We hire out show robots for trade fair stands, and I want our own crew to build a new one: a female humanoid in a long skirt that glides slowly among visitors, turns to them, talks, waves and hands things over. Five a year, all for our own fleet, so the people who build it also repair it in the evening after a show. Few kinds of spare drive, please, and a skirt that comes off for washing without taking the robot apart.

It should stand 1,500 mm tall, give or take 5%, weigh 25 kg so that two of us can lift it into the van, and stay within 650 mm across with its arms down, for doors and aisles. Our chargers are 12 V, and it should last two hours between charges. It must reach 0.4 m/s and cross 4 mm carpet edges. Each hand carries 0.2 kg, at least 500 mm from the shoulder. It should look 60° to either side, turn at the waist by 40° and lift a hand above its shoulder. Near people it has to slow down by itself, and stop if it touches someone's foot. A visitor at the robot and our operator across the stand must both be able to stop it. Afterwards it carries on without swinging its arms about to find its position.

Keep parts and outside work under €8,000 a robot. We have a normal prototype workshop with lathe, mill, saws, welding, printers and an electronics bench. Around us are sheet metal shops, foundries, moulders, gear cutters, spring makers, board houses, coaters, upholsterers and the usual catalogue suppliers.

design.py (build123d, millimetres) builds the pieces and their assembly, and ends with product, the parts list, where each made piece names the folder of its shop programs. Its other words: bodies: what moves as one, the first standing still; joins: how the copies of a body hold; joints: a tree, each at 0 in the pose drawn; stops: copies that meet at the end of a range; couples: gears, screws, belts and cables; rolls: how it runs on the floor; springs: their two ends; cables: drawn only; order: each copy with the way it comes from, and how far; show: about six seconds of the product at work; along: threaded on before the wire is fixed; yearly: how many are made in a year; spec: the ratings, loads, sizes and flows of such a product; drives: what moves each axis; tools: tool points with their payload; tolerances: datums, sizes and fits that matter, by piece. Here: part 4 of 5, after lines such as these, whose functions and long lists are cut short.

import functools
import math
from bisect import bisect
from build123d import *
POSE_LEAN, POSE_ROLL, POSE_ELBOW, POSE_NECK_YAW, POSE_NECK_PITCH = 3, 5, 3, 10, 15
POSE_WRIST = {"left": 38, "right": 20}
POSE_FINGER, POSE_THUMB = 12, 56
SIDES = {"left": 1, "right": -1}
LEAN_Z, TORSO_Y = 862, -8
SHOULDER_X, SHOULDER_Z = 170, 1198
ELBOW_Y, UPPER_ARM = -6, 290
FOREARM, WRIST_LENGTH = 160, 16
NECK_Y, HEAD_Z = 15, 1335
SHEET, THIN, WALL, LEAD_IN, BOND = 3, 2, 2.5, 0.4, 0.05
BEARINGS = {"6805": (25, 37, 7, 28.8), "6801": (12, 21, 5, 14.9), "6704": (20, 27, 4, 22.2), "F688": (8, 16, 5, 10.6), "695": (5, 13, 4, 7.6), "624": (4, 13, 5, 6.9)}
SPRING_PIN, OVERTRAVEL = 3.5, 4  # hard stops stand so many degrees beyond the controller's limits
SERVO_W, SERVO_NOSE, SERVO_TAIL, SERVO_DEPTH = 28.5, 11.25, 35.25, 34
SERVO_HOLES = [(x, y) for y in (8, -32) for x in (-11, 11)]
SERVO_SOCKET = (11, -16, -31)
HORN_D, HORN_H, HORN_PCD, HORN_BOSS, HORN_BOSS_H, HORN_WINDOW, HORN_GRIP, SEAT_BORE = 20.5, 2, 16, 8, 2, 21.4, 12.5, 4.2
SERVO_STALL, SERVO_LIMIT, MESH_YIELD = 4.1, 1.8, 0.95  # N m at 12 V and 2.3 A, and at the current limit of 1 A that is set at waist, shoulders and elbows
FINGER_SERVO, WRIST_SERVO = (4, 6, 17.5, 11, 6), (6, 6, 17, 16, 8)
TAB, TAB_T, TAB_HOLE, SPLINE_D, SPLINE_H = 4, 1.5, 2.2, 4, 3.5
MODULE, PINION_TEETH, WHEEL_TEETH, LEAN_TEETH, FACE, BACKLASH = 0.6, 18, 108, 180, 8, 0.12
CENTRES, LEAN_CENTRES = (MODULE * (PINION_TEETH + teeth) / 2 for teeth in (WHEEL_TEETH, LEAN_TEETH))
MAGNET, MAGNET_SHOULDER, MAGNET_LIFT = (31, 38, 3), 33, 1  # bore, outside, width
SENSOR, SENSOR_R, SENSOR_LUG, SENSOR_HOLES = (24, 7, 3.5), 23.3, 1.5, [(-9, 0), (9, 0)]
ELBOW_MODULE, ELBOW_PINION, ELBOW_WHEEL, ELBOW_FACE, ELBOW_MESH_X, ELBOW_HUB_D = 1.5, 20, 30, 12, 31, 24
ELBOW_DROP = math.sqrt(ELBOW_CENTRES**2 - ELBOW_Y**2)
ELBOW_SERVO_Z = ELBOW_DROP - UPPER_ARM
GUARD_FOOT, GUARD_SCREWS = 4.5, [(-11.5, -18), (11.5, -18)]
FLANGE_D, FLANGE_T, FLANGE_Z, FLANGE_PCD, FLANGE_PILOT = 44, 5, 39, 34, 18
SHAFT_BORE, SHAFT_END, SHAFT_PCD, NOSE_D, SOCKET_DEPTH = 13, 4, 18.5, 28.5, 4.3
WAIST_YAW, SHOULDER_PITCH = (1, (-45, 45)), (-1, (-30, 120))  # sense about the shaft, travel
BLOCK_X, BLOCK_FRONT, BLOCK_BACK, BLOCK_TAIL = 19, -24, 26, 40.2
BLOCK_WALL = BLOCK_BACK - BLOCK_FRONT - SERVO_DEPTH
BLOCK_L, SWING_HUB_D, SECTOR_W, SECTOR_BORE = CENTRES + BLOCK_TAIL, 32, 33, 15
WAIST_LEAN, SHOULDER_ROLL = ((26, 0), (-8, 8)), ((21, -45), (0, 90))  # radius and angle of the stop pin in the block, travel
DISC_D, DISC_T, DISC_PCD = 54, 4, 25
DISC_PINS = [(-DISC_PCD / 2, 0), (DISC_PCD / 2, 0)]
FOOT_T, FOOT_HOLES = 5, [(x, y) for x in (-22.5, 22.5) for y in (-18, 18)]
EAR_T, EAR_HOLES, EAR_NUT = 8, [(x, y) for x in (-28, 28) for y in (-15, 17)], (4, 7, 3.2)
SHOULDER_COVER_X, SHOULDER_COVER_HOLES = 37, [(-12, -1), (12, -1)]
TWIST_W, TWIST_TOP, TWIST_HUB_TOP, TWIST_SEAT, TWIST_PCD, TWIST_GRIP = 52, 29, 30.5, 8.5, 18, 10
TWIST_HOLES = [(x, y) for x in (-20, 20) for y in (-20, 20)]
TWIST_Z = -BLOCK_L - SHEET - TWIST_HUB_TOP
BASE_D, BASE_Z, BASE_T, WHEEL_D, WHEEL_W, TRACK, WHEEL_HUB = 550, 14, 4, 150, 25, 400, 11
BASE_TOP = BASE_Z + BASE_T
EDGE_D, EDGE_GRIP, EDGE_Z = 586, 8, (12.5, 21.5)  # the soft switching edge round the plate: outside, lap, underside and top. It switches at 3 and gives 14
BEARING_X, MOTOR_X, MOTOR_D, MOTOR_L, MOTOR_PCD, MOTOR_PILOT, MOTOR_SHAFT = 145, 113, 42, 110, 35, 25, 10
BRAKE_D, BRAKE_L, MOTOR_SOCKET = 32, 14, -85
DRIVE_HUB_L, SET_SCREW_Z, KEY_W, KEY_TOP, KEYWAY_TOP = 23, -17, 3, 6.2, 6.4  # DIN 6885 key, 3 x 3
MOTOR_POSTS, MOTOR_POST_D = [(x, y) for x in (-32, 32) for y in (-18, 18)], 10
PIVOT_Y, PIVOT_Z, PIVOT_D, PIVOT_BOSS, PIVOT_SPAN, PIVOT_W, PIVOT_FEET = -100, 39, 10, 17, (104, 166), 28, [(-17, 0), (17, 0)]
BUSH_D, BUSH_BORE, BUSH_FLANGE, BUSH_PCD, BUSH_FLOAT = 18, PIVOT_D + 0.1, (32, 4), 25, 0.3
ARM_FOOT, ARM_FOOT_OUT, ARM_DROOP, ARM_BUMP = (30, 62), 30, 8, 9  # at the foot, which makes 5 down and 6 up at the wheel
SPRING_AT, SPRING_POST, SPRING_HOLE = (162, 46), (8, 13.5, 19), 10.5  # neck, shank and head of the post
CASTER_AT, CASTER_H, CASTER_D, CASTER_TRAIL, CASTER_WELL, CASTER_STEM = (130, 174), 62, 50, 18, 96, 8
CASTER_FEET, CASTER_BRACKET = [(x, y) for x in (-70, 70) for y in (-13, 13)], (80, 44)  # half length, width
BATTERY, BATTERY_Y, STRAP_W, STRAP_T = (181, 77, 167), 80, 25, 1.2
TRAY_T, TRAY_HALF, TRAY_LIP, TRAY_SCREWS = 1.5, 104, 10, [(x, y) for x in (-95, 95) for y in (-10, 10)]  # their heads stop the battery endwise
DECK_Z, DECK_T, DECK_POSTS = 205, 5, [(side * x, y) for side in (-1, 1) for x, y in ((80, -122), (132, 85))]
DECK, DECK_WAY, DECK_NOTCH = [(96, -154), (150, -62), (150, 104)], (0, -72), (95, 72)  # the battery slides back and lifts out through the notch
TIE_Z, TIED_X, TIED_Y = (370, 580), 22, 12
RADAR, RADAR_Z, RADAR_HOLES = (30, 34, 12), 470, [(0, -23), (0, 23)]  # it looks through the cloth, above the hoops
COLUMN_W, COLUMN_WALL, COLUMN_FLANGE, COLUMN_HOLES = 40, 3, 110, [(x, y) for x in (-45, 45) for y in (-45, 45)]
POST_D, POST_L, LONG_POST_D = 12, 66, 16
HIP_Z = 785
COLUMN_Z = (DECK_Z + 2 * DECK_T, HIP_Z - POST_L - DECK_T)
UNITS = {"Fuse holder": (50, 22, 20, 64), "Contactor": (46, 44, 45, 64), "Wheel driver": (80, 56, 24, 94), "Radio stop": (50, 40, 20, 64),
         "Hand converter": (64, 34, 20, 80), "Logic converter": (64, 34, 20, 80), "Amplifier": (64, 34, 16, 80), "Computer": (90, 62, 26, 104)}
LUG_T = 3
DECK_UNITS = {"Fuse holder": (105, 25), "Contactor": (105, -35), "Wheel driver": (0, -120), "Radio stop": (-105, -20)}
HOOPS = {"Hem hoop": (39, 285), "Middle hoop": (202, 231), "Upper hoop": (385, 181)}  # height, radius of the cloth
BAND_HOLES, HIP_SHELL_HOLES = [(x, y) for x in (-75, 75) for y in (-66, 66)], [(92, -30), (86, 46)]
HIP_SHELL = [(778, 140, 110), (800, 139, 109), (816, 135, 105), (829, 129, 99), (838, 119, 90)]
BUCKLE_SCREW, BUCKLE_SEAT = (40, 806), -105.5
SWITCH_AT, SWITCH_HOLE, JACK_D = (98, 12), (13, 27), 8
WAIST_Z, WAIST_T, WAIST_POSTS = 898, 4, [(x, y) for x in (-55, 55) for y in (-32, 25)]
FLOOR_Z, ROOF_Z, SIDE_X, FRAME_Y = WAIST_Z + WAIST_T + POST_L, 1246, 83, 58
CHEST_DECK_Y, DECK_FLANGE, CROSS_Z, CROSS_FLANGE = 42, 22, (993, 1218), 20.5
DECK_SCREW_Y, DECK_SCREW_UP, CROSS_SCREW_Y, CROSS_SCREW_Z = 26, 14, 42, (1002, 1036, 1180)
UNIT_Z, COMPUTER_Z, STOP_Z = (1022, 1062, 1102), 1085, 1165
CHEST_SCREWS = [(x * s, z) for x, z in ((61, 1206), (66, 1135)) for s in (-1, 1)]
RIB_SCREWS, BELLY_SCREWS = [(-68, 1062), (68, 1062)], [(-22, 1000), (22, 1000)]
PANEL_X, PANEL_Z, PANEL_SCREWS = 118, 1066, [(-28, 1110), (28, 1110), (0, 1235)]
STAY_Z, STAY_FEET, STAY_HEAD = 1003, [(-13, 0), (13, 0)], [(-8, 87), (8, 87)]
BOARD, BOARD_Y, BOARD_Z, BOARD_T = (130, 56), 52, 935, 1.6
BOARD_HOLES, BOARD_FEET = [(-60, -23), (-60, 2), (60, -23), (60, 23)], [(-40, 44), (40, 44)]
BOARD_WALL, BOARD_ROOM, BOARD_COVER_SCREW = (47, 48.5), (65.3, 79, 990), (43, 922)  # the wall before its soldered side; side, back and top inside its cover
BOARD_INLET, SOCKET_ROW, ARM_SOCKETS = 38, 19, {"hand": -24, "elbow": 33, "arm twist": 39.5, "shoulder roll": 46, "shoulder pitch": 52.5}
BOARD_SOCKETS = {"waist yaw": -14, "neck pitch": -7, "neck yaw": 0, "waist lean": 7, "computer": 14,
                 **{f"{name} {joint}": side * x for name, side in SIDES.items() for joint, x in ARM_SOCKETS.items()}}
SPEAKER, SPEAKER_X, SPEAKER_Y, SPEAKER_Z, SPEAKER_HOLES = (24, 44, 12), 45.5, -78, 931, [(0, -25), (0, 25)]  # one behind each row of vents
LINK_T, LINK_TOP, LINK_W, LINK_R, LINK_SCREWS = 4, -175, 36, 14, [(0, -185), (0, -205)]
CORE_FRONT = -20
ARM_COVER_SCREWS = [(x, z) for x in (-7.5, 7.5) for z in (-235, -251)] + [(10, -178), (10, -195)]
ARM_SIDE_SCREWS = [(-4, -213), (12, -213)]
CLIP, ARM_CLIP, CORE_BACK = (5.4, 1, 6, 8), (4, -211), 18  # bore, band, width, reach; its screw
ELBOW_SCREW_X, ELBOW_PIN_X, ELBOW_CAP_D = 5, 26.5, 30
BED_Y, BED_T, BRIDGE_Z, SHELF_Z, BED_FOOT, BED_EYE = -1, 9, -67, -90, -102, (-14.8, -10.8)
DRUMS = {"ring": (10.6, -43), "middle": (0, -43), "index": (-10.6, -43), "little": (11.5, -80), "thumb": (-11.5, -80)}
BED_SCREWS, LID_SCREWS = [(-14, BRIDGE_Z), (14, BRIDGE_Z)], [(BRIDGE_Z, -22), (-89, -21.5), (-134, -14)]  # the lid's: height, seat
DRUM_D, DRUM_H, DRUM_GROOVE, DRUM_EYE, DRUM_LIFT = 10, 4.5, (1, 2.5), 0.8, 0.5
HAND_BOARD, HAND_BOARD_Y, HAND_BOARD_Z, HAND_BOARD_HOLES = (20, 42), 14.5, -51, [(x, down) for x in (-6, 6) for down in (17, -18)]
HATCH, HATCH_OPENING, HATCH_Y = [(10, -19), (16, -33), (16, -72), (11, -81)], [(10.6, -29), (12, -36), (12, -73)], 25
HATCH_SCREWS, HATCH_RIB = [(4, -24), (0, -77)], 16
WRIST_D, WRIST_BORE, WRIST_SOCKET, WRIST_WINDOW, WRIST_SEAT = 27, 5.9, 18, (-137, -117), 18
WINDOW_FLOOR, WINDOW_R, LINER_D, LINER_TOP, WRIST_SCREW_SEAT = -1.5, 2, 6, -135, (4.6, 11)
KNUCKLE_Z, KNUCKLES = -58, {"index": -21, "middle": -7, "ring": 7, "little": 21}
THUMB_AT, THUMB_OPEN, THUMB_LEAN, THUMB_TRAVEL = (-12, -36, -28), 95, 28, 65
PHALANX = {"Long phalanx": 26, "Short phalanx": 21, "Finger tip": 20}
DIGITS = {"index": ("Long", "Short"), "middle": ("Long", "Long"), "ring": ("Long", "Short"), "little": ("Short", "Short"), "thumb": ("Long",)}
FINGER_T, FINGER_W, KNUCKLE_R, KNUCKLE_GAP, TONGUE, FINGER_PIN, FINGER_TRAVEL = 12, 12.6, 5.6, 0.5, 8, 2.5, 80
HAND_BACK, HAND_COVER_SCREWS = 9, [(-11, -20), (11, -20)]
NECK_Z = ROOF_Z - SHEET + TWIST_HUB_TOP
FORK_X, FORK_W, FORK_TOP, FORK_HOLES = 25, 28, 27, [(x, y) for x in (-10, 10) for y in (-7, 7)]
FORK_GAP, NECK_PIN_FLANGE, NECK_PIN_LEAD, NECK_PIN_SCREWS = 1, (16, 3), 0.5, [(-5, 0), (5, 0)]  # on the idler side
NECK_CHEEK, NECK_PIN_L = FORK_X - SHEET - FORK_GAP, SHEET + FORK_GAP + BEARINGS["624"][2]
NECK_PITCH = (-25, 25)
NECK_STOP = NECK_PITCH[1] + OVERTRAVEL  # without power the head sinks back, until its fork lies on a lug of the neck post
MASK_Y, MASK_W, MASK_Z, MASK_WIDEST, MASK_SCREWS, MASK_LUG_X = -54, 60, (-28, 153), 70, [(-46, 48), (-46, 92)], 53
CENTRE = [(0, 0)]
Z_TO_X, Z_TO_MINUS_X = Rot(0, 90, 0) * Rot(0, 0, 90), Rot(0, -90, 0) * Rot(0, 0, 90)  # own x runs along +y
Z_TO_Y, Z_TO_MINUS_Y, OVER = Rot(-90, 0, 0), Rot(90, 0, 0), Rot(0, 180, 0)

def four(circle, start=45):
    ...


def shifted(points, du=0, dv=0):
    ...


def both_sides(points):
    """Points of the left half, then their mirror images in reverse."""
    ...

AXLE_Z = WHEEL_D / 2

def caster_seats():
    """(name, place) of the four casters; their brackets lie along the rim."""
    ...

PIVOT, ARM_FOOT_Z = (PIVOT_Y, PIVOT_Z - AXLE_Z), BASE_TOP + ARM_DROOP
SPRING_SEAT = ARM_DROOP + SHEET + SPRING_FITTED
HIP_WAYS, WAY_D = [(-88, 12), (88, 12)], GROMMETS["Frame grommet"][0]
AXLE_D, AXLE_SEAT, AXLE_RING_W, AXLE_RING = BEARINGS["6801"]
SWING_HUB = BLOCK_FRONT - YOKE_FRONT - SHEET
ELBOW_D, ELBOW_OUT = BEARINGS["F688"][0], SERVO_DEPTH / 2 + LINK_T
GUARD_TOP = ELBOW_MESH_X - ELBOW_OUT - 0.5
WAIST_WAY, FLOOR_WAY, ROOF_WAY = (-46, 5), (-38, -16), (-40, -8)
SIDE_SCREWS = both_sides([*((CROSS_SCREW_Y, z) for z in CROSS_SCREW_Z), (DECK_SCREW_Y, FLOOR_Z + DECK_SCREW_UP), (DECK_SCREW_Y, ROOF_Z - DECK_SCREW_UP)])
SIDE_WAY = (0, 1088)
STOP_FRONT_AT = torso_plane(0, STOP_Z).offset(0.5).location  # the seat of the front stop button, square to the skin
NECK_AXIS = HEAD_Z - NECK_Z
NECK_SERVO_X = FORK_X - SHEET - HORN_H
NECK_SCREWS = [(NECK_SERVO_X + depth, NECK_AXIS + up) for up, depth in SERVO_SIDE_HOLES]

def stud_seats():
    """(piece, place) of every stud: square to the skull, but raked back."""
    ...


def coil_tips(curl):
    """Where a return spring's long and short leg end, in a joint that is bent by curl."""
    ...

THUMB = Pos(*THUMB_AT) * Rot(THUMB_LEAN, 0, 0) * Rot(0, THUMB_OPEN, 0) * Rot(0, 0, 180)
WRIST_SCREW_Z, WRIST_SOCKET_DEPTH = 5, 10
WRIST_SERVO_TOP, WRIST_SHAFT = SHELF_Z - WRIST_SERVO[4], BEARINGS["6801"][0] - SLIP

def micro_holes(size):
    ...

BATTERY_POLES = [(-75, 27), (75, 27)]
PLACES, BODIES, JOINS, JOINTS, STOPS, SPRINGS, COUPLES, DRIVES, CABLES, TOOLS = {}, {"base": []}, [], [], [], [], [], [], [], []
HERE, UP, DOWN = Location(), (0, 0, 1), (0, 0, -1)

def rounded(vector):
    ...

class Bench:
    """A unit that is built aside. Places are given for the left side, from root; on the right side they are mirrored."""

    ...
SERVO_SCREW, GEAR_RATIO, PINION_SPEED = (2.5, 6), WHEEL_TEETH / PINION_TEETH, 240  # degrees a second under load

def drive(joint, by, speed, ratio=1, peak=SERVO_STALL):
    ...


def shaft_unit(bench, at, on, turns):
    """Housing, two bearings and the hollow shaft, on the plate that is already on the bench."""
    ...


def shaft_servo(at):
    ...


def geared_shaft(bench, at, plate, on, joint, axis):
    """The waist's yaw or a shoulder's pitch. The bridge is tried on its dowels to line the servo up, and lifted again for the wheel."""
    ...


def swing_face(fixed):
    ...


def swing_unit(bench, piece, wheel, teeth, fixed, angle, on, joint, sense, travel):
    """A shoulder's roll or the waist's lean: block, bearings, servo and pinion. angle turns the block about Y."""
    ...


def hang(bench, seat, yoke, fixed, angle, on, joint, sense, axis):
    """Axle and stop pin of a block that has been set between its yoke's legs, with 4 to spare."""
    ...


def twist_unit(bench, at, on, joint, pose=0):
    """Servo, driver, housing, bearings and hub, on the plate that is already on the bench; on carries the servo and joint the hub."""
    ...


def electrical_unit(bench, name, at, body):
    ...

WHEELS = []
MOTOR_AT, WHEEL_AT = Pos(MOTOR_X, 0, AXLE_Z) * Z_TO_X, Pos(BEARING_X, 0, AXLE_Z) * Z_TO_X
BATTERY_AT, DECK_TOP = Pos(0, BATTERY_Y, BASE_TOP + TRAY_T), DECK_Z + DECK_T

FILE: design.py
def build_wheel(robot, name, plate):
    bench, joint, arm = Bench(name, side=SIDES[name]), f"{name} wheel", f"{name} wheel arm"
    bench.steps = robot.steps
    fork, pivot, spring_at = Pos(sum(PIVOT_SPAN) / 2, PIVOT_Y, BASE_TOP), WHEEL_AT * Pos(*PIVOT), Pos(*SPRING_AT, BASE_TOP)
    bench.put("Pivot fork", fork, "base")
    bench.screws("Button screw", (5, 8), fork, PIVOT_FEET, SHEET, "base")
    axle, unit = bench.aside("axle"), bench.aside("motor")
    bracket = axle.put(f"Bearing bracket {name}", WHEEL_AT, arm)
    axle.put("Pivot bush", pivot, arm, DOWN)
    axle.screws("Button screw", (3, 8), pivot, four(BUSH_PCD), -SHEET - BUSH_FLANGE[1], arm, way=-1)
    axle.put("Pivot pin", pivot * Pos(0, 0, PIVOT_SPAN[0] + SHEET - BEARING_X), "base", UP, 80)
    shaft_unit(axle, WHEEL_AT, arm, joint)
    axle.put("Drive hub", WHEEL_AT, joint, DOWN)
    axle.screws("Cap screw", (3, 25), WHEEL_AT, four(SHAFT_PCD), -DRIVE_HUB_L, joint, way=-1)
    for point in MOTOR_POSTS:
        axle.put("Motor post", MOTOR_AT * Pos(*point, SHEET), arm, DOWN)
        axle.screws("Button screw", (4, 10), WHEEL_AT, [point], 0, arm)
    unit.put("Motor bracket", MOTOR_AT, arm)
    motor = [unit.copy("Gearmotor", MOTOR_AT, arm), unit.copy("Gearmotor shaft", MOTOR_AT, joint)]
    unit.step(motor, MOTOR_AT, DOWN)
    unit.screws("Button screw", (4, 8), MOTOR_AT, four(MOTOR_PCD), SHEET, arm)
    axle.fit(unit, MOTOR_AT, DOWN)
    axle.screws("Button screw", (4, 10), MOTOR_AT, MOTOR_POSTS, 0, arm, way=-1)
    axle.screws("Set screw", (4, 8), WHEEL_AT, [(0, SET_SCREW_Z)], KEY_TOP + 8, joint, "Y")
    bench.fit(axle, HERE, UP, 200)
    for way, x in zip((-1, 1), PIVOT_SPAN):
        bench.screws("Button screw", (5, 12), pivot, CENTRE, x - BEARING_X, "base", way=way)
    spring, guide = bench.put("Wheel spring", spring_at * Pos(0, 0, ARM_DROOP + SHEET), "base"), bench.put("Spring post", spring_at, "base")
    bench.screws("Cap screw", (4, 45), spring_at, CENTRE, SPRING_SEAT + THIN, "base")
    travel = [round(math.degrees(rise / (y - PIVOT_Y)), 2) for rise, y in ((-ARM_DROOP, ARM_FOOT[1]), (ARM_BUMP, SPRING_AT[1] + SPRING_POST[1] / 2))]
    bench.hinge(arm, "base", pivot, UP, travel)
    STOPS.extend({"joint": arm, "at": end, "between": [bracket, stop]} for end, stop in zip(travel, (plate, guide)))
    top, foot = (rounded(bench.point(spring_at, (0, 0, z))) for z in (SPRING_SEAT, ARM_DROOP + SHEET))
    SPRINGS.append({"copy": spring, "from": ["base", top], "to": [arm, foot]})
    flange = WHEEL_AT * Pos(0, 0, FLANGE_Z)
    WHEELS.append([joint, bench.put("Drive wheel", flange, joint, [(0, 0, 4), (0, 160, 0)])])
    bench.screws("Button screw", (4, 16), flange, four(FLANGE_PCD), WHEEL_HUB, joint)
    bench.hinge(joint, arm, WHEEL_AT, UP)
    DRIVES.append({"joint": joint, "by": motor, "rated": 4, "peak": 10, "speed": 380, "brake": True})


def build_caster(robot, name, seat):
    """The robot stands on four rigid casters; its wheels are sprung, and keep their grip on a step."""
    unit, at, swivel, wheel = robot.aside(f"{name} caster"), Pos(seat.position), f"{name} caster swivel", f"{name} caster wheel"
    axle = at * Pos(0, CASTER_TRAIL, CASTER_D / 2) * Z_TO_X
    unit.put("Caster bracket", seat * Pos(0, 0, BASE_TOP), "base")
    parts = [unit.copy("Caster head", at, "base"), unit.copy("Caster fork", at, swivel), unit.copy("Caster wheel", axle, wheel)]
    unit.step(parts, at, DOWN)
    unit.put("Caster nut", at * Pos(0, 0, CASTER_H + SHEET), "base")
    robot.fit(unit, HERE)
    robot.screws("Button screw", (4, 8), seat, CASTER_FEET, BASE_TOP + SHEET, "base")
    robot.hinge(swivel, "base", at, UP)
    robot.hinge(wheel, swivel, axle, UP)
    WHEELS.append([wheel, parts[2]])


def build_base(robot):
    unit = robot.aside("chassis")
    plate, edge = unit.put("Base plate", Pos(0, 0, BASE_Z), "base"), unit.copy("Safety edge", HERE, "base")
    unit.steps.append({"put": [edge], "in_place": "wound"})
    JOINS.append([edge, plate, "glue"])
    unit.step([unit.copy("Long post", Pos(x, y, BASE_TOP), "base") for x, y in DECK_POSTS], HERE)
    unit.screws("Button screw", (5, 12), HERE, DECK_POSTS, BASE_Z, "base", way=-1)
    robot.fit(unit, HERE)
    for name in SIDES:
        build_wheel(robot, name, plate)
    for name, seat in caster_seats():
        build_caster(robot, name, seat)
    tray = robot.put("Battery tray", Pos(0, BATTERY_Y, BASE_TOP), "base", UP, 200)
    robot.screws("Cap screw", (4, 6), BATTERY_AT, TRAY_SCREWS, 0, "base")
    robot.grommets("Deck grommet", Pos(0, 0, DECK_Z), [DECK_WAY, *CENTRE], robot.put("Deck", Pos(0, 0, DECK_Z), "base"), "base")
    robot.screws("Button screw", (5, 12), HERE, DECK_POSTS, DECK_TOP, "base")
    for name, at in DECK_UNITS.items():
        electrical_unit(robot, name, Pos(*at, DECK_TOP), "base")
    unit = robot.aside("column")
    column = unit.put("Column", Pos(0, 0, COLUMN_Z[0]), "base")
    for z, come in ((DECK_TOP, DOWN), (COLUMN_Z[1], UP)):
        JOINS.append([unit.put("Column flange", Pos(0, 0, z), "base", come), column, "weld"])  # TIG fillet all round
    for turn in (0, 180):
        at = Rot(0, 0, turn) * Pos(0, -COLUMN_W / 2, RADAR_Z) * Z_TO_MINUS_Y
        unit.put("Radar", at, "base")
        unit.screws("Button screw", (3, 6), at, RADAR_HOLES, LUG_T, "base")
    robot.fit(unit, HERE)
    robot.screws("Button screw", (5, 10), HERE, COLUMN_HOLES, COLUMN_Z[0], "base")
    robot.step([robot.copy("Post", Pos(x, y, HIP_Z - POST_L), "base") for x, y in COLUMN_HOLES], HERE)
    robot.screws("Button screw", (5, 12), HERE, COLUMN_HOLES, COLUMN_Z[1], "base", way=-1)
    for z in TIE_Z:
        tie = robot.copy("Cable tie", Pos(0, 0, z), "base")
        robot.steps.append({"put": [tie], "in_place": "tied"})
        JOINS.append([tie, column, "tie"])
    lift, back = (0, 0, TRAY_LIP - 1), DECK_NOTCH[1] - BATTERY_Y + BATTERY[1] / 2 + 1
    battery = robot.put("Battery", BATTERY_AT, "base", [lift, (0, back, 0), (0, 0, 250)])
    strap = robot.copy("Battery strap", Pos(0, BATTERY_Y, BASE_TOP), "base")
    robot.steps.append({"put": [strap], "in_place": "tied"})
    JOINS.extend([strap, held, "tie"] for held in (tray, battery))
    JOINS.append([robot.put("Pole boot", BATTERY_AT * Pos(*BATTERY_POLES[1], BATTERY[2]), "base"), battery, "press"])


WAIST_AT, LEAN_AT = Pos(0, 0, HIP_Z + SHEET) * Rot(0, 0, 180), Pos(0, 0, LEAN_Z) * OVER


def build_hips(robot):
    top, yoke = HIP_Z + SHEET, Pos(0, 0, HIP_Z + SHEET + FLANGE_Z)
    unit = robot.aside("waist")
    plate, face = unit.put("Hip plate", Pos(0, 0, HIP_Z), "base"), swing_face(LEAN_AT)
    unit.grommets("Frame grommet", Pos(0, 0, HIP_Z), HIP_WAYS, plate, "base")
    geared_shaft(unit, WAIST_AT, plate, "base", "waist yaw", WAIST_YAW)
    fork, gear = unit.aside("yoke"), unit.aside("sector")
    seats = [gear.put("Sector hub", face, "waist yaw"), gear.put("Lean sector", face, "waist yaw", DOWN), fork.put("Waist yoke", yoke, "waist yaw")]
    fork.fit(gear, HERE, [(0, 5, 0), (0, 0, 60)])
    fork.screws("Button screw", (3, 20), face, four(DISC_PCD), SWING_HUB + SHEET, "waist yaw")
    fork.pins((SPRING_PIN, 16), face, DISC_PINS, SWING_HUB + SHEET, "waist yaw", *seats)
    unit.fit(fork, HERE)
    unit.screws("Button screw", (4, 8), yoke, four(FLANGE_PCD), SHEET, "waist yaw")
    band = unit.put("Hip band", HERE, "base", DOWN)
    unit.screws("Tapping screw", (2.9, 9.5), HERE, BAND_HOLES, top, "base")
    robot.fit(unit, HERE)
    robot.screws("Button screw", (5, 12), HERE, COLUMN_HOLES, top, "base")
    unit = robot.aside("skirt")
    skirt = unit.put("Skirt", HERE, "base")
    sewn = [unit.put("Hem band", HERE, "base", UP, 800)]
    for name, (z, _) in reversed(HOOPS.items()):
        ring, at = unit.aside(name.lower()), Pos(0, 0, z) * Rot(0, 0, 90)
        wire, ferrule = ring.put(name, at, "base"), ring.copy(name.replace("hoop", "ferrule"), at, "base")
        ring.steps.append({"put": [ferrule], "along": wire})
        JOINS.append([ferrule, wire, "crimp"])
        sewn.append(ring.copy(name.replace("hoop", "sleeve"), HERE, "base"))
        ring.steps.append({"put": sewn[-1:], "along": wire})
        unit.fit(ring, HERE, DOWN, z + 20)
    for turn in (0, 180):
        sewn += [unit.put("Stripe left", Rot(0, 0, turn + 45), "base", (1, 0, 0)), unit.put("Stripe right", Rot(0, 0, turn - 45), "base", (-1, 0, 0))]
    sewn.append(unit.put("Zip", Rot(0, 0, 90), "base", (1, 0, 0)))
    JOINS.extend([name, skirt, "sew"] for name in sewn)
    JOINS.append([skirt, band, "glue"])  # hook-and-loop tape, glued to the band and sewn to the skirt
    robot.fit(unit, HERE, UP, 900)


def build_hip_shells(robot):
    for name, side in SIDES.items():
        unit, panel = robot.aside(f"{name} hip shell"), Pos(side * SWITCH_AT[0], SWITCH_AT[1], HIP_SHELL[-1][0])
        shell = unit.put(f"Hip shell {name}", HERE, "base")
        JOINS.append([unit.put("Waist collar", Pos(0, 0, HIP_SHELL[-1][0]) * Rot(0, 0, 90 - 90 * side), "base"), shell, "glue"])
        if side > 0:
            unit.put("Charging socket", panel, "base")
            unit.put("Socket nut", panel * Pos(0, 0, -WALL - 4), "base", DOWN, 20)
        else:
            JOINS.append([unit.put("Main switch", panel, "base"), shell, "snap"])
        robot.fit(unit, HERE, [(0, 0, 25), (side * 200, 0, 0)])
        robot.screws("Button screw", (3, 6), HERE, [(side * x, y) for x, y in HIP_SHELL_HOLES], HIP_Z + 2 * SHEET, "base")
    robot.put("Buckle", HERE, "base", (0, -1, 0))
    robot.screws("Tapping screw", (2.2, 9.5), HERE, both_sides([BUCKLE_SCREW]), BUCKLE_SEAT, "base", "Y", -1)


TORSO_AT = Pos(0, 0, LEAN_Z) * Rot(0, POSE_LEAN, 0) * Pos(0, TORSO_Y, -LEAN_Z)
CHEST = "waist lean"
BOARD_AT = Pos(0, BOARD_Y, BOARD_Z) * Z_TO_Y
SIDE_AT, PITCH_AT, NECK_AT = Pos(SIDE_X, 0, 0) * Z_TO_X, Pos(SIDE_X, 0, SHOULDER_Z) * Z_TO_X, Pos(0, NECK_Y, ROOF_Z - SHEET)
FRONT_WALL, BACK_WALL = Pos(0, SHEET - FRAME_Y, 0), Pos(0, FRAME_Y - SHEET, 0)
CHEST_UNITS = [("Amplifier", FRONT_WALL * Pos(0, 0, UNIT_Z[0]) * Z_TO_Y), *(("Hand converter", FRONT_WALL * Pos(0, 0, z) * Z_TO_Y) for z in UNIT_Z[1:]),
               ("Logic converter", BACK_WALL * Pos(0, 0, UNIT_Z[0]) * Z_TO_MINUS_Y), ("Computer", BACK_WALL * Pos(0, 0, COMPUTER_Z) * Z_TO_MINUS_Y)]


def side_bench(torso, name):
    bench = Bench(name, TORSO_AT, SIDES[name])
    bench.steps = torso.steps
    return bench


def build_torso(robot, torso):
    unit, top = robot.aside("lean"), WAIST_Z + WAIST_T
    seat = swing_unit(unit, "Waist block", "Lean sector-1", LEAN_TEETH, LEAN_AT, POSE_LEAN, "waist yaw", CHEST, 1, WAIST_LEAN[1])
    plate = Bench("waist plate", TORSO_AT)
    plate.steps = unit.steps
    plate.grommets("Waist grommet", Pos(0, 0, WAIST_Z), [WAIST_WAY], plate.put("Waist plate", HERE, CHEST), CHEST)
    plate.screws("Button screw", (4, 16), HERE, shifted(EAR_HOLES, 0, -TORSO_Y), top, CHEST)
    for x, y in shifted(EAR_HOLES, 0, -TORSO_Y):  # the stop pin's boss leaves no room for a driver under the ears
        plate.put("Ear nut", Pos(x, y, WAIST_Z - EAR_T - EAR_NUT[2]), CHEST, [(0, 0, -6), (x, 0, 0)])
    plate.step([plate.copy("Post", Pos(x, y, top), CHEST) for x, y in WAIST_POSTS], HERE)
    plate.screws("Button screw", (5, 12), HERE, WAIST_POSTS, WAIST_Z, CHEST, way=-1)
    robot.fit(unit, TORSO_AT)
    hang(robot, seat, "Waist yoke-1", LEAN_AT, POSE_LEAN, "waist yaw", CHEST, 1, WAIST_LEAN)
    build_hip_shells(robot)
    torso.put("Board frame", HERE, CHEST)
    torso.screws("Button screw", (3, 8), HERE, BOARD_FEET, top + 4, CHEST)
    torso.put("Servo hub board", BOARD_AT, CHEST)
    torso.screws("Tapping screw", (2.9, 9.5), BOARD_AT, BOARD_HOLES, BOARD_T, CHEST)
    torso.grommets("Frame grommet", Pos(0, 0, FLOOR_Z), [FLOOR_WAY], torso.put("Chest floor", HERE, CHEST), CHEST)
    torso.screws("Button screw", (5, 12), HERE, WAIST_POSTS, FLOOR_Z + SHEET, CHEST)
    build_chest(torso)
    for name in SIDES:
        bench, stay = side_bench(torso, name), SIDE_AT * Pos(0, STAY_Z, 0)
        bench.put(f"Side panel {name}", HERE, CHEST, (1, 0, 0))
        bench.screws("Button screw", (3, 6), SIDE_AT, PANEL_SCREWS, SHEET, CHEST)
        bench.put("Side stay", stay, CHEST)
        bench.screws("Button screw", (3, 6), stay, STAY_FEET, SHEET, CHEST)
        bench.screws("Tapping screw", (2.9, 9.5), stay, STAY_HEAD, PANEL_X + WALL - SIDE_X + SHEET, CHEST)


def side_unit(bench):
    unit = bench.aside("shoulder shaft")
    plate = unit.put("Side plate", SIDE_AT, CHEST)
    unit.grommets("Frame grommet", SIDE_AT * Pos(0, 0, -SHEET), [SIDE_WAY], plate, CHEST)
    geared_shaft(unit, PITCH_AT, plate, CHEST, f"{bench.name} shoulder pitch", SHOULDER_PITCH)
    bench.fit(unit, SIDE_AT, [(0, -9, 0), (0, 0, 100)])  # the gear wheel passes under the roof's flange


def build_chest(torso):
    """Roof and walls are laid against the left side plate and screwed to it one by one; the right side plate closes the frame."""
    left, right = (side_bench(torso, name) for name in SIDES)
    side_unit(left)
    left.screws("Button screw", (3, 6), SIDE_AT, both_sides([(DECK_SCREW_Y, FLOOR_Z + DECK_SCREW_UP)]), 0, CHEST)
    unit = torso.aside("neck bearing")
    unit.grommets("Neck grommet", Pos(0, 0, ROOF_Z - SHEET), [ROOF_WAY], unit.put("Chest roof", HERE, CHEST), CHEST)
    drive("neck yaw", twist_unit(unit, NECK_AT, CHEST, "neck yaw", POSE_NECK_YAW), 120)
    unit.hinge("neck yaw", CHEST, NECK_AT, UP, (-70, 70), POSE_NECK_YAW)
    unit.screws("Button screw", (3, 14), NECK_AT, TWIST_HOLES, SHEET + TWIST_GRIP, CHEST)
    torso.fit(unit, HERE)
    left.screws("Button screw", (3, 6), SIDE_AT, both_sides([(DECK_SCREW_Y, ROOF_Z - DECK_SCREW_UP)]), 0, CHEST)
    for name, turn, units, way in (("front wall", 0, CHEST_UNITS[:3], -1), ("back wall", 180, CHEST_UNITS[3:], 1)):
        unit = torso.aside(name)
        unit.put("Cross plate", Rot(0, 0, turn), CHEST)
        for piece, at in units:
            electrical_unit(unit, piece, at, CHEST)
        torso.fit(unit, HERE, (0, way, 0))
        left.screws("Button screw", (3, 6), SIDE_AT, [(way * CROSS_SCREW_Y, z) for z in CROSS_SCREW_Z], 0, CHEST)
    side_unit(right)
    right.screws("Button screw", (3, 6), SIDE_AT, SIDE_SCREWS, 0, CHEST)


NECK_POST_AT = Pos(0, NECK_Y, NECK_Z) * Rot(0, 0, POSE_NECK_YAW)
NECK_SERVO_AT = NECK_POST_AT * Pos(NECK_SERVO_X, 0, NECK_AXIS) * Z_TO_X
HEAD_AT = NECK_POST_AT * Pos(0, 0, NECK_AXIS) * Rot(-POSE_NECK_PITCH, 0, 0)

def build_head(torso):
    neck, head, idler = "neck yaw", "neck pitch", NECK_POST_AT * Pos(-NECK_CHEEK, 0, NECK_AXIS) * Z_TO_X
    column = torso.put("Neck post", NECK_POST_AT, neck)
    torso.screws("Button screw", (3, 10), NECK_POST_AT, four(TWIST_PCD), SHEET, neck)
    torso.bearing("624", idler, neck, head, column, DOWN, "glue")
    motor = torso.servo(NECK_SERVO_AT, neck, head, -POSE_NECK_PITCH, UP)
    for way in (-1, 1):
        torso.screws("Button screw", SERVO_SCREW, NECK_POST_AT, NECK_SCREWS, way * (SERVO_W / 2 + 2.5), neck, "Y", way)
    unit = torso.aside("head")
    skull = unit.put("Skull", HEAD_AT, head)
    JOINS.append([unit.put("Head ring", HEAD_AT, head, (0, -1, 0)), skull, "glue"])
    for piece, at in stud_seats():
        JOINS.append([unit.put(piece, HEAD_AT * at * Pos(0, 0, BOND), head), skull, "glue"])
    fork = unit.put("Head fork", HEAD_AT, head, DOWN)
    unit.screws("Tapping screw", (2.9, 9.5), HEAD_AT, FORK_HOLES, FORK_TOP - SHEET, head, way=-1)
    unit.put("Mask", HEAD_AT, head, (0, -1, 0))
    for way in (-1, 1):
        unit.screws("Tapping screw", (2.2, 9.5), HEAD_AT, MASK_SCREWS, way * (MASK_LUG_X + 4), head, "X", way)
    torso.fit(unit, HEAD_AT)
    torso.screws("Cap screw", (2, 6), HEAD_AT, four(HORN_PCD, 0)[:3], FORK_X, head, "X")
    torso.put("Neck pin", HEAD_AT * Pos(-FORK_X, 0, 0) * Z_TO_X, head, DOWN, 20)
    torso.screws("Cap screw", (2, 6), HEAD_AT, NECK_PIN_SCREWS, -FORK_X - NECK_PIN_FLANGE[1], head, "X", -1)
    torso.hinge(head, neck, HEAD_AT, (-1, 0, 0), NECK_PITCH, POSE_NECK_PITCH)
    STOPS.append({"joint": head, "at": NECK_STOP - POSE_NECK_PITCH, "between": [fork, column]})
    drive(head, motor, 90)


STOP_AT = Pos(0, 75, STOP_Z) * Z_TO_Y


def build_shells(torso):
    front, seat = (0, -1, 0), FRAME_Y + SHEET
    unit = torso.aside("chest")
    chest = unit.put("Chest shell", HERE, CHEST)
    JOINS.append([unit.put("Shield", HERE, CHEST, front), chest, "glue"])  # before the button, whose head is wider than its hole
    unit.put("Stop button", STOP_FRONT_AT, CHEST)
    unit.put("Stop nut", STOP_FRONT_AT * Pos(0, 0, -9), CHEST, DOWN)
    torso.fit(unit, HERE, front, 150)
    torso.screws("Button screw", (3, 6), HERE, CHEST_SCREWS, -seat, CHEST, "Y", -1)
    ribs = torso.put("Rib plate", HERE, CHEST, front)
    torso.screws("Button screw", (3, 6), HERE, RIB_SCREWS, -seat, CHEST, "Y", -1)
    unit = torso.aside("belly")
    unit.put("Belly plate", HERE, CHEST)
    for side in SIDES.values():
        at = Pos(side * SPEAKER_X, SPEAKER_Y, SPEAKER_Z) * Z_TO_Y
        unit.put("Speaker", at, CHEST)
        unit.screws("Tapping screw", (2.2, 6.5), at, SPEAKER_HOLES, THIN, CHEST)
    torso.fit(unit, HERE, front)
    torso.screws("Button screw", (3, 6), HERE, BELLY_SCREWS, -seat, CHEST, "Y", -1)
    for piece, ground, come in (("Chest trim", chest, (0, -0.9, 0.436)), ("Belly arch", ribs, front)):
        JOINS.append([torso.put(piece, HERE, CHEST, come), ground, "glue"])
    unit = torso.aside("back")
    unit.put("Back cover", HERE, CHEST)
    unit.put("Stop button", STOP_AT, CHEST)
    unit.put("Stop nut", STOP_AT * Pos(0, 0, -9), CHEST, DOWN)
    torso.fit(unit, HERE, (0, 1, 0))
    torso.screws("Button screw", (3, 6), HERE, CHEST_SCREWS, seat, CHEST, "Y")
    torso.put("Board cover", HERE, CHEST, (0, 1, 0))
    torso.screws("Button screw", (3, 6), HERE, BELLY_SCREWS, seat, CHEST, "Y")
    for way in (-1, 1):
        torso.screws("Tapping screw", (2.9, 9.5), HERE, [BOARD_COVER_SCREW], way * (BOARD_ROOM[0] + THIN), CHEST, "X", way)


SHOULDER_AT = Pos(SHOULDER_X, 0, SHOULDER_Z)
ARM_AT = SHOULDER_AT * Rot(0, -POSE_ROLL, 0)
TWIST_AT = ARM_AT * Pos(0, 0, TWIST_Z) * Rot(0, 0, 180)
ELBOW_SERVO_AT = ARM_AT * Pos(-SERVO_DEPTH / 2, 0, ELBOW_SERVO_Z) * Z_TO_MINUS_X
FOREARM_AT = ARM_AT * Pos(0, ELBOW_Y, -UPPER_ARM) * Rot(-POSE_ELBOW, 0, 0)
WRIST_SERVO_AT = FOREARM_AT * Pos(0, 0, SHELF_Z) * Rot(180, 0, 0)
DRUM_TRAVEL = 3 * FINGER_TRAVEL  # drum and knuckles have the same core


def wrist_at(name):
    return FOREARM_AT * Rot(0, 0, -POSE_WRIST[name])


def hand_at(name):
    return wrist_at(name) * Pos(0, 0, -FOREARM - WRIST_LENGTH)


def finger_servo_at(digit):
    x, z = DRUMS[digit]
    return FOREARM_AT * Pos(x, BED_Y, z) * Z_TO_MINUS_Y


def winding(digit):
    """The side of its drum on which a tendon leaves; the thumb's is the other, clear of the wrist servo."""
    return -1 if digit == "thumb" else 1


def segments(name, digit):
    """(piece, place, body, length) of each segment of a digit."""
    at, curl = (hand_at(name) * THUMB, POSE_THUMB) if digit == "thumb" else (hand_at(name) * Pos(0, KNUCKLES[digit], KNUCKLE_Z), POSE_FINGER)
    for k, piece in enumerate([*(f"{size} phalanx" for size in DIGITS[digit]), "Finger tip"], 1):
        at = at * Rot(0, curl, 0)
        yield piece, at, f"{name} {digit} {k}", PHALANX[piece]
        at = at * Pos(0, 0, -PHALANX[piece])


def build_hand(bench, name):
    hand, wrist, pin = hand_at(name), f"{name} wrist", Z_TO_Y * Pos(0, 0, -6)
    palm = bench.put(f"Palm {name}", hand, wrist)
    for digit in DIGITS:
        unit, chain, below = bench.aside(digit), list(segments(name, digit)), None
        spring, pose, travel = ("Thumb spring", POSE_THUMB, THUMB_TRAVEL) if digit == "thumb" else ("Finger spring", POSE_FINGER, FINGER_TRAVEL)
        for (piece, at, body, _), on in reversed(list(zip(chain, [wrist, *(link[2] for link in chain)]))):  # from the tip upward
            own = at * Rot(0, 0, 90 - 90 * bench.side)  # its heel to the back of the hand
            segment = unit.put(piece, own, body, UP, 20)
            if below:
                JOINS.append([unit.put("Finger pin", below * pin, body, DOWN, 20), segment, "press"])
            long, short = (rounded(unit.point(at, (tip.X, bench.side * tip.Y, tip.Z))) for tip in coil_tips(pose))
            SPRINGS.append({"copy": unit.put(spring, own, body, (0, -1, 0), 20), "from": [on, long], "to": [body, short]})
            unit.hinge(body, on, at, (0, 1, 0), (0, travel), pose)
            # One tendon on like radii, against like springs, bends a free digit's joints evenly; round an object they share as it asks
            COUPLES.append({"follows": body, "drive": f"{name} {digit} drum", "ratio": 1 / len(chain), "cable": True})
            below = at
        bench.fit(unit, below * Rot(0, -pose, 0), DOWN, 30)
    JOINS.append([bench.put("Finger pin", hand * THUMB * pin, wrist, UP, 20), palm, "press"])
    JOINS.append([bench.put("Knuckle pin", hand * Pos(0, 27.5, KNUCKLE_Z) * Z_TO_MINUS_Y, wrist, DOWN, 70), palm, "press"])
    cover = hand * Pos(HAND_BACK, 0, 0) * Z_TO_X
    bench.put("Hand cover", cover, wrist)
    bench.screws("Tapping screw", (2.2, 9.5), cover, HAND_COVER_SCREWS, 3, wrist)
    TOOLS.append({"on": palm, "at": rounded(bench.point(hand, (-20, 0, KNUCKLE_Z))), "payload_kg": 0.2})


def micro_servo(bench, piece, output, size, at, on, turns, pose=0):
    parts = [bench.copy(piece, at, on), bench.copy(f"{piece} {output}", at * Pos(0, 0, size[4]) * Rot(0, 0, pose), turns)]
    bench.step(parts, at)
    bench.screws("Tapping screw", (1.7, 5), at, micro_holes(size), TAB_T, on)
    return parts


def lead_clip(bench, at, screw, seat, body):
    """On the back of an arm; it squeezes the hand's three leads."""
    place = at * Pos(screw[0], seat, screw[1]) * Z_TO_Y * Rot(0, 0, 90)
    bench.put("Lead clip", place, body)
    bench.screws("Tapping screw", (2.2, 9.5), place, CENTRE, 2 * CLIP[1], body)


def build_forearm(bench, name):
    elbow, wrist = f"{name} elbow", f"{name} wrist"
    frame = bench.put("Forearm frame", FOREARM_AT, elbow)
    bed = bench.aside("servo bed")
    bed.put("Servo bed", FOREARM_AT, elbow)
    motor = micro_servo(bed, "Wrist servo", "horn", WRIST_SERVO, WRIST_SERVO_AT, elbow, wrist, POSE_WRIST[name])
    bed.screws("Pan screw", (2, 4), FOREARM_AT, CENTRE, WRIST_SERVO_TOP - SPLINE_H, wrist, way=-1)
    bench.hinge(wrist, elbow, FOREARM_AT * Pos(0, 0, -FOREARM), DOWN, (-80, 80), POSE_WRIST[name])
    DRIVES.append({"joint": wrist, "by": motor, "rated": 0.35, "peak": 0.9, "speed": 120, "brake": False})
    for digit in DRUMS:
        at, body, joints = finger_servo_at(digit), f"{name} {digit} drum", len(DIGITS[digit]) + 1
        servo = micro_servo(bed, "Finger servo", "spline", FINGER_SERVO, at, elbow, body)
        top = at * Pos(0, 0, FINGER_SERVO[4] + DRUM_LIFT)
        bed.put("Drum", top, body)
        bed.screws("Cap screw", (2, 6), top, CENTRE, DRUM_H, body)
        pose, travel = (POSE_THUMB, THUMB_TRAVEL) if digit == "thumb" else (POSE_FINGER, FINGER_TRAVEL)
        bench.hinge(body, elbow, at, (0, 0, winding(digit)), (0, joints * travel), joints * pose)
        DRIVES.append({"joint": body, "by": servo, "rated": 0.14, "peak": 0.34, "speed": DRUM_TRAVEL, "brake": False})
    board = FOREARM_AT * Pos(0, HAND_BOARD_Y, HAND_BOARD_Z) * Z_TO_Y
    bed.put("Hand board", board, elbow)
    bed.screws("Tapping screw", (1.7, 5), board, HAND_BOARD_HOLES, BOARD_T, elbow)
    bench.fit(bed, FOREARM_AT, (0, -1, 0))
    bench.screws("Tapping screw", (2.2, 16), FOREARM_AT, BED_SCREWS, BED_Y, elbow, "Y", -1)
    seat = FOREARM_AT * Pos(0, 0, -FOREARM)
    rings = [bench.bearing("6801", seat * Pos(0, 0, WRIST_SEAT - AXLE_RING_W), elbow, wrist, frame, DOWN, "glue")]
    bench.put("Wrist spacer", seat * Pos(0, 0, AXLE_RING_W), elbow, DOWN)
    rings.append(bench.bearing("6801", seat, elbow, wrist, frame, DOWN, "glue"))
    tube = bench.put("Wrist tube", wrist_at(name), wrist, DOWN, 80)
    JOINS.extend([tube, ring, "glue"] for ring in rings)
    JOINS.append([bench.put("Tendon liner", wrist_at(name), wrist, DOWN, 50), tube, "press"])
    hand = bench.aside("hand")
    build_hand(hand, name)
    bench.fit(hand, FOREARM_AT, DOWN, 30)
    for way in (-1, 1):
        bench.screws("Tapping screw", (2.2, 6.5), hand_at(name), [(0, WRIST_SCREW_Z)], way * WRIST_SCREW_SEAT[1], wrist, "Y", way)
    bench.put("Forearm hatch", FOREARM_AT, elbow, (0, 1, 0))
    bench.screws("Tapping screw", (2.2, 6.5), FOREARM_AT, HATCH_SCREWS[1:], HATCH_Y + THIN, elbow, "Y")
    lead_clip(bench, FOREARM_AT, HATCH_SCREWS[0], HATCH_Y + THIN, elbow)
    bench.put("Forearm lid", FOREARM_AT, elbow, (0, -1, 0))
    for z, seat in LID_SCREWS:
        bench.screws("Tapping screw", (2.2, 6.5), FOREARM_AT, [(0, z)], seat - 1.8, elbow, "Y", -1)


def build_arm(torso, name):
    bench, (pitch, roll, twist, elbow) = side_bench(torso, name), (f"{name} {joint}" for joint in ("shoulder pitch", "shoulder roll", "arm twist", "elbow"))
    fork, flange, face = bench.aside("yoke"), Pos(SIDE_X + FLANGE_Z, 0, SHOULDER_Z) * Rot(0, 90, 0), swing_face(SHOULDER_AT)
    yoke = fork.put("Shoulder yoke", flange, pitch)
    gear = fork.aside("wheel")
    wheel = gear.put("Swing wheel", face, pitch)
    JOINS.append([gear.put("Ring magnet", face * Pos(0, 0, MAGNET_LIFT), pitch, DOWN), wheel, "glue"])
    fork.fit(gear, face, [(0, 0, -5), (80, 0, 0)])
    fork.pins((SPRING_PIN, 16), face, DISC_PINS, SWING_HUB + SHEET, pitch, yoke, wheel)
    fork.put("Shoulder disc", face * Pos(0, 0, SWING_HUB + SHEET), pitch)
    fork.screws("Button screw", (3, 14), face, four(DISC_PCD), SWING_HUB + SHEET + DISC_T, pitch)
    bench.fit(fork, flange)
    bench.screws("Button screw", (4, 8), flange, four(FLANGE_PCD), SHEET, pitch)
    arm = bench.aside("arm")
    seat = swing_unit(arm, "Shoulder block", wheel, WHEEL_TEETH, SHOULDER_AT, -POSE_ROLL, pitch, roll, -1, SHOULDER_ROLL[1])
    arm.sensor(swing_face(ARM_AT) * Pos(0, -SENSOR_R), "Tapping screw", (1.7, 5), roll)
    upper = bench.aside("upper arm")
    upper.put("Arm core", ARM_AT, twist)
    unit = upper.aside("twist")
    unit.put("Twist servo plate", TWIST_AT, twist)
    drive(twist, twist_unit(unit, TWIST_AT, twist, roll), 90)  # here the hub stands and the servo turns
    unit.hinge(twist, roll, TWIST_AT, UP, (-80, 80))
    upper.fit(unit, ARM_AT)
    upper.screws("Tapping screw", (2.9, 22), TWIST_AT, TWIST_HOLES, SHEET + TWIST_GRIP, twist)
    top = TWIST_AT * Pos(0, 0, TWIST_HUB_TOP)
    upper.put("Twist top plate", top, roll)
    upper.screws("Button screw", (3, 10), top, four(TWIST_PCD), SHEET, roll)
    line, ratio = math.degrees(math.atan2(ELBOW_DROP, ELBOW_Y)), ELBOW_WHEEL / ELBOW_PINION  # from the pinion to the wheel
    phase = line + 180 / ELBOW_PINION - (POSE_ELBOW - line - 180) * ratio
    motor = upper.servo(ELBOW_SERVO_AT, twist, f"{elbow} pinion", phase, (1, 0, 0))
    for way, turn, part in ((-1, Z_TO_MINUS_X, "inner link"), (1, Z_TO_X, "outer link")):
        unit, face = upper.aside(part), way * ELBOW_OUT
        link = unit.put("Elbow link", ARM_AT * Pos(face - way * LINK_T / 2, 0, 0), twist)
        unit.bearing("F688", FOREARM_AT * Pos(way * (SERVO_DEPTH / 2 - 1), 0, 0) * turn, twist, elbow, link, DOWN, "glue")
        upper.fit(unit, ARM_AT, (way, 0, 0))
        upper.screws("Tapping screw", (2.9, 13), ARM_AT, LINK_SCREWS, face, twist, "X", way)
        upper.screws("Button screw", (2.5, 8), ARM_AT, [(u, ELBOW_SERVO_Z - v) for u, v in SERVO_HOLES], face, twist, "X", way)
    unit, at = upper.aside("guard"), ELBOW_SERVO_AT * Pos(0, 0, LINK_T)
    guard = unit.put(f"Elbow guard {name}", at, twist)
    unit.bearing("6704", at * Pos(0, 0, GUARD_TOP - BEARINGS["6704"][2]), twist, f"{elbow} pinion", guard, UP, "glue")
    upper.fit(unit, at)
    upper.screws("Button screw", (3, 8), at, GUARD_SCREWS, GUARD_FOOT, twist)
    forearm = bench.aside("forearm")
    build_forearm(forearm, name)
    upper.fit(forearm, FOREARM_AT, DOWN, 40)
    unit, axis = upper.aside("elbow shaft"), FOREARM_AT * Z_TO_MINUS_X
    shaft = unit.put("Elbow shaft", axis, elbow)
    wheel = unit.put("Elbow wheel", axis, elbow)
    unit.pins((SPRING_PIN, ELBOW_HUB_D), FOREARM_AT * Z_TO_MINUS_Y, [(-ELBOW_PIN_X, 0)], ELBOW_HUB_D / 2, elbow, shaft)
    upper.fit(unit, axis)
    upper.screws("Button screw", (3, 20), FOREARM_AT, both_sides([(ELBOW_SCREW_X, 0)]), -9, elbow, "Y", -1)
    cap = FOREARM_AT * Pos(ELBOW_OUT, 0, 0) * Z_TO_X
    upper.put("Elbow cap", cap, elbow)
    upper.screws("Button screw", (4, 10), cap, CENTRE, 5, elbow)
    upper.hinge(elbow, twist, axis, UP, (0, 110), POSE_ELBOW)
    pinion = upper.pinion("Elbow pinion", HORN_GRIP, ELBOW_SERVO_AT, phase, twist, f"{elbow} pinion")
    COUPLES.append({"follows": f"{elbow} pinion", "drive": elbow, "ratio": -ratio, "between": [pinion, wheel]})
    drive(elbow, motor, 90, ratio, SERVO_LIMIT)  # 115 N at most in the crook of the elbow
    lead_clip(upper, ARM_AT, ARM_CLIP, CORE_BACK, twist)
    upper.put("Elbow apron", ARM_AT, twist, (0, -1, 0))
    upper.put(f"Arm cover {name}", ARM_AT, twist, (0, -1, 0))
    upper.screws("Tapping screw", (2.2, 6.5), ARM_AT, ARM_COVER_SCREWS, CORE_FRONT - THIN, twist, "Y", -1)
    upper.screws("Button screw", (3, 6), ARM_AT, ARM_SIDE_SCREWS, ELBOW_OUT + SHEET, twist, "X")
    arm.fit(upper, ARM_AT, DOWN, 30)
    arm.screws("Button screw", (3, 8), ARM_AT, FOOT_HOLES, FOOT_T - BLOCK_L, roll)
    cover = ARM_AT * Pos(BLOCK_X, 0, 0) * Z_TO_X
    arm.put("Shoulder cover", cover, roll)
    arm.screws("Tapping screw", (2.9, 9.5), cover, SHOULDER_COVER_HOLES, SHEET, roll)
    bench.fit(arm, ARM_AT, [(0, 0, -55), (100, 0, 0)])
    hang(bench, seat, yoke, SHOULDER_AT, -POSE_ROLL, pitch, roll, -1, SHOULDER_ROLL)


ROBOT, TORSO_BENCH = Bench("robot"), Bench("torso", TORSO_AT)
TORSO_BENCH.steps = ROBOT.steps
build_base(ROBOT)
build_hips(ROBOT)
build_torso(ROBOT, TORSO_BENCH)
build_head(TORSO_BENCH)
build_shells(TORSO_BENCH)
for side_name in SIDES:
    build_arm(TORSO_BENCH, side_name)


# ======== Cables

POWER_D, BUS_D, THIN_D, MOTOR_CABLE_D, SENSOR_LEAD_D, DATA_D, FLAT_D = 3.7, 3, 2.6, 5, 2, 1.4, 1
LOOM_Z = (FLOOR_Z + SHEET + CROSS_Z[0]) / 2
RED, BLACK, ORANGE, GREY = "#c8281e plastic", "black plastic", "#f07818 plastic", "grey plastic"


def run(body, *points, bench=ROBOT, at=HERE):
    """Corners of a cable's way that stay with one body."""
    return [(body, bench.point(at, p)) for p in points]


def chest(*points, bench=TORSO_BENCH):
    return run(CHEST, *points, bench=bench)


def lead(d, finish, corners, radius=10):
    """A cable along corners, each rounded as widely as its legs allow, up to a radius of so many diameters."""
    legs = [b - a for (_, a), (_, b) in zip(corners, corners[1:])]
    ways = [leg.normalized() for leg in legs]
    turns = [0, *((b - a).length / (b + a).length for a, b in zip(ways, ways[1:])), 0]  # tangent of half the angle
    widest = [leg.length / max(a + b, 0.001) for leg, a, b in zip(legs, turns, turns[1:])]
    stops = [(*corners[0], ways[0])]
    for k, (body, corner) in enumerate(corners[1:-1]):
        a, b, cut = ways[k], ways[k + 1], min(widest[k], widest[k + 1], radius * d) * turns[k + 1]
        middle = (body, corner + (b - a) * cut / (2 + (a + b).length), (a + b).normalized())
        stops += [(body, corner - a * cut, a), *[middle] * (turns[k + 1] > 0.5), (body, corner + b * cut, b)]
    stops.append((*corners[-1], ways[-1]))
    stops = [stop for stop, after in zip(stops, stops[1:]) if (stop[1] - after[1]).length > d / 2] + stops[-1:]
    CABLES.append({"d": d, "finish": finish, "through": [[body, rounded(p), rounded(way)] for body, p, way in stops]})


def terminal(name, end, y, rise):
    """A terminal of a unit on the deck, and the corner above it."""
    (x0, y0), (length, _, height, _) = DECK_UNITS[name], UNITS[name]
    return [(x0 + end * (length / 2 - 6), y0 + y, DECK_TOP + z) for z in (height, height + rise)]


def socket(name, pin=0):
    """From a socket of the hub board, up over the board's edge to the gap under the back wall."""
    x, z = BOARD_SOCKETS[name], BOARD_Z + SOCKET_ROW + pin
    return [(x, BOARD_Y + BOARD_T + 6, z), (x, BOARD_Y + 22 - pin, z), (x, BOARD_Y + 22 - pin, LOOM_Z - pin)]


def base(*points):
    return run("base", *points)


def through_waist(x, y):
    """Up the hollow waist shaft and out of the yoke to the side on which it lies."""
    return base((x, y, COLUMN_Z[1] + 25)) + run("waist yaw", (x, y, LEAN_Z - 37), (x, y, LEAN_Z - 23), (math.copysign(46, x), y, LEAN_Z - 23))


def wire_base():
    (minus, plus), pole = shifted(BATTERY_POLES, 0, BATTERY_Y), BATTERY_AT.position.Z + BATTERY[2] + 2 + POWER_D / 2
    switch, jack, (x, y) = HIP_SHELL[-1][0] - 18, HIP_SHELL[-1][0] - 13, (SWITCH_AT[0] - 4, SWITCH_AT[1])

    def tied(side, way):
        """Up the column, under its ties."""
        return [(side * TIED_X, way * TIED_Y, z) for z in (TIE_Z[0] - 20, TIE_Z[1] + 20)]

    lead(POWER_D, RED, base((*plus, pole), (plus[0], plus[1] + 15, pole), (plus[0], plus[1] + 28, pole), (plus[0], plus[1] + 28, 255), *terminal("Fuse holder", -1, 5, 25)[::-1]))
    lead(POWER_D, BLACK, base((*minus, pole), (minus[0], minus[1] + 14, pole), (minus[0], minus[1] + 14, 270), (-66, -100, 265), *terminal("Wheel driver", -1, -20, 28)[::-1]))
    earth = shifted(TRAY_SCREWS, 0, BATTERY_Y)[1]
    lead(POWER_D, BLACK, base((minus[0] - 4, minus[1], pole), (-112, minus[1], pole), (-112, minus[1], 70), *((*earth, BASE_TOP + TRAY_T + up) for up in (25, 4))))
    lead(POWER_D, RED, base(*terminal("Fuse holder", 1, 6, 45), *terminal("Contactor", -1, 0, 20)[::-1]))
    lead(THIN_D, RED, base(*terminal("Fuse holder", 1, -6, 20), (60, 45, 260), (-30, 34, 310), *tied(-1, 1), (-x, y + 5, 700), (-x, y + 5, switch)))
    lead(THIN_D, RED, base((-x, y - 5, switch), (-x, y - 5, 700), *tied(-1, -1)[::-1], *terminal("Radio stop", 1, 14, 50)[::-1]))
    lead(POWER_D, RED, base(*terminal("Contactor", 1, -14, 25), (70, -130, 277), *terminal("Wheel driver", 1, -20, 25)[::-1]))
    lead(THIN_D, RED, base((x + 4, y + 1.6, jack), (x + 2, y + 2, 700), *tied(1, 1)[::-1], *terminal("Fuse holder", 1, 1, 62)[::-1]))
    lead(THIN_D, BLACK, base((x + 4, y - 1.6, jack), (x + 2, y - 2, 700), *tied(1, -1)[::-1], (24, -24, 325), (0, -100, 295), *terminal("Wheel driver", -1, -12, 40)[::-1]))
    edge, way = (EDGE_GRIP - BASE_D / 2, (BASE_TOP + EDGE_Z[1]) / 2), (3, DECK_WAY[1])
    lead(THIN_D, GREY, base((way[0], *edge), (*way, edge[1]), (*way, 272), *terminal("Wheel driver", 1, 22, 38)[::-1]))
    lead(THIN_D, BLACK, base(*terminal("Radio stop", -1, -14, 20), *terminal("Wheel driver", -1, 8, 16)[::-1]))
    lead(THIN_D, GREY, base(*terminal("Radio stop", -1, 0, 45), (-40, -44, 277), (40, -48, 277), *terminal("Contactor", -1, -14, 20)[::-1]))
    for name, side in SIDES.items():
        way, plug = (4 * side, DECK_WAY[1] - 6), (side * (MOTOR_X + MOTOR_SOCKET), 0)
        lead(MOTOR_CABLE_D, BLACK, base(*terminal("Wheel driver", side, -4, 30), (*way, 264), (*way, 140)) + run(f"{name} wheel arm", (*plug, 150), (*plug, AXLE_Z + 23)))
    lead(THIN_D, GREY, base(*terminal("Contactor", -1, -19, 14), (60, -110, 269), *terminal("Wheel driver", 1, 6, 20)[::-1]))
    y, z = COLUMN_W / 2 + RADAR[2] * 2 / 3, RADAR_Z - RADAR[1] / 2
    lead(THIN_D, GREY, base((10, -y, z), (10, -y, 345), (30, -100, 305), *terminal("Wheel driver", 1, 14, 50)[::-1]))
    lead(THIN_D, GREY, base((-10, y, z), (-10, y, 420), (-42, y, 390), (-42, -30, 335), *terminal("Wheel driver", -1, 15, 60)[::-1]))
    inlet = [[(BOARD_INLET + side * 3.6, BOARD_Y + BOARD_T + 4, z) for z in (874, BOARD_Z - BOARD[1] / 2)] for side in (-1, 1)]
    lead(POWER_D, BLACK, base((minus[0] + 4, minus[1], pole), (-50, minus[1], pole), (-36, 94, pole + 7), (-22, 50, pole + 7), (-14, 30, pole - 12), (2, 1.9, pole - 12)) + through_waist(2, 1.9) + chest((46, 28, 870), *inlet[0]))
    lead(POWER_D, RED, base(*terminal("Contactor", 1, 6, 32), (7, -66, 287), (7, -66, 175), (2, -1.9, 175)) + through_waist(2, -1.9) + chest((52, 25, 870), *inlet[1]))

def wire_chest():
    """The three thin cables from the deck and the waist servo's lead share the shaft's other half."""
    back, front = FRAME_Y - SHEET, SHEET - FRAME_Y
    converter, computer, amplifier = back - UNITS["Logic converter"][2], back - UNITS["Computer"][2], front + UNITS["Amplifier"][2]

    def from_deck(start, k):
        y, way = 2.7 * k - 4, (-4 + k, DECK_WAY[1] + 8 - 3.5 * k)
        return (base(*start, (*way, start[-1][2]), (*way, 180 - 5 * k), (-1.6, y, 180 - 5 * k)) + through_waist(-1.6, y)
                + chest((WAIST_WAY[0], WAIST_WAY[1] + y, 915), (FLOOR_WAY[0], FLOOR_WAY[1] + y, 950), (FLOOR_WAY[0], FLOOR_WAY[1] + y, 1000)))

    lead(THIN_D, RED, from_deck(terminal("Radio stop", 1, -14, 16), 0) + chest((-26, -10, 1030), (-26, converter, 1030)))
    lead(THIN_D, BLACK, from_deck(terminal("Radio stop", 1, 0, 24), 1) + chest((-22, 4, 1060), (0, 8, STOP_Z), (0, 37, STOP_Z)))
    lead(THIN_D, BLACK, chest((0, 37, STOP_Z + 6), (0, 20, STOP_Z + 6)) + run(CHEST, (0, 0, -60), (0, 0, -38), bench=TORSO_BENCH, at=STOP_FRONT_AT))
    lead(THIN_D, BLACK, from_deck(terminal("Wheel driver", -1, 22, 36), 2) + chest((-39, 5, 1066), (-39, computer, 1066)))
    lead(THIN_D, RED, chest((26, converter, 1030), (26, 14, 1030), (39, 12, 1064), (39, computer, 1064)))
    lead(THIN_D, RED, chest((26, converter, 1016), (26, amplifier, 1016)))
    lead(THIN_D, GREY, chest((39, computer, 1074), (39, 2, 1074), (26, -16, 1030), (26, amplifier, 1030)))
    lead(THIN_D, GREY, chest(*socket("computer"), (14, 16, LOOM_Z), (22, 10, 1060), (39, 6, 1100), (39, computer, 1100)))
    for side in SIDES.values():
        x, end = 1.5 * side - 26, side * SPEAKER_X
        lead(2, BLACK, chest((x, amplifier, 1014), (x, -24, 1014), (x, -24, LOOM_Z), (end, -52, LOOM_Z), (end, -52, SPEAKER_Z), (end, SPEAKER_Y + SPEAKER[2], SPEAKER_Z)))
    x, y, z, behind = SERVO_SOCKET[0], BLOCK_FRONT + BLOCK_WALL - SERVO_SOCKET[2] - TORSO_Y, LEAN_Z + LEAN_CENTRES - SERVO_SOCKET[1], CHEST_DECK_Y + 2.5
    lead(BUS_D, ORANGE, chest(*socket("waist lean"), (x, behind, LOOM_Z), (x, behind, z), (x, y, z)))
    x = BOARD_SOCKETS["waist yaw"]
    lead(THIN_D, ORANGE, run("base", SERVO_SOCKET, (40, *SERVO_SOCKET[1:]), at=shaft_servo(WAIST_AT)) + base((80, 14, 815), (80, 14, 740), (20, 22, 728), (-1.6, 4.1, 728))
         + through_waist(-1.6, 4.1)[1:] + chest((WAIST_WAY[0], WAIST_WAY[1] + 4.1, 920), (-42, behind, 920), (x, behind, 920), (x, behind, LOOM_Z), *socket("waist yaw")[::-1]))
    plug, z = (-SERVO_SOCKET[0], *SERVO_SOCKET[1:]), HIP_Z - SENSOR[2] + 0.5
    lead(SENSOR_LEAD_D, ORANGE, run("base", plug, (-40, *plug[1:]), at=shaft_servo(WAIST_AT)) + base((-80, 14, 815), (-80, 14, 770), (-55, SENSOR_R, 770), (-30, SENSOR_R, z - 2), (-SENSOR[0] / 4, SENSOR_R, z)))
    x, y, z = SERVO_SOCKET[0], NECK_Y + SERVO_SOCKET[1], ROOF_Z - SHEET + SERVO_SOCKET[2]
    lead(BUS_D, ORANGE, chest(*socket("neck yaw"), (0, 4, LOOM_Z), (x, y, 1170), (x, y, z)))
    plug = (NECK_SERVO_X + SERVO_SOCKET[2], -SERVO_SOCKET[0], NECK_AXIS + SERVO_SOCKET[1])
    lead(THIN_D, BLACK, chest(*socket("neck pitch"), (-7, -8, LOOM_Z), (-12, -12, 1150), (*ROOF_WAY, 1220), (*ROOF_WAY, 1256), (-32, 6, 1272), (-33, 10, 1290))
         + run("neck yaw", (-44, 18, 28), (-48, -11, plug[2]), plug, bench=TORSO_BENCH, at=NECK_POST_AT))
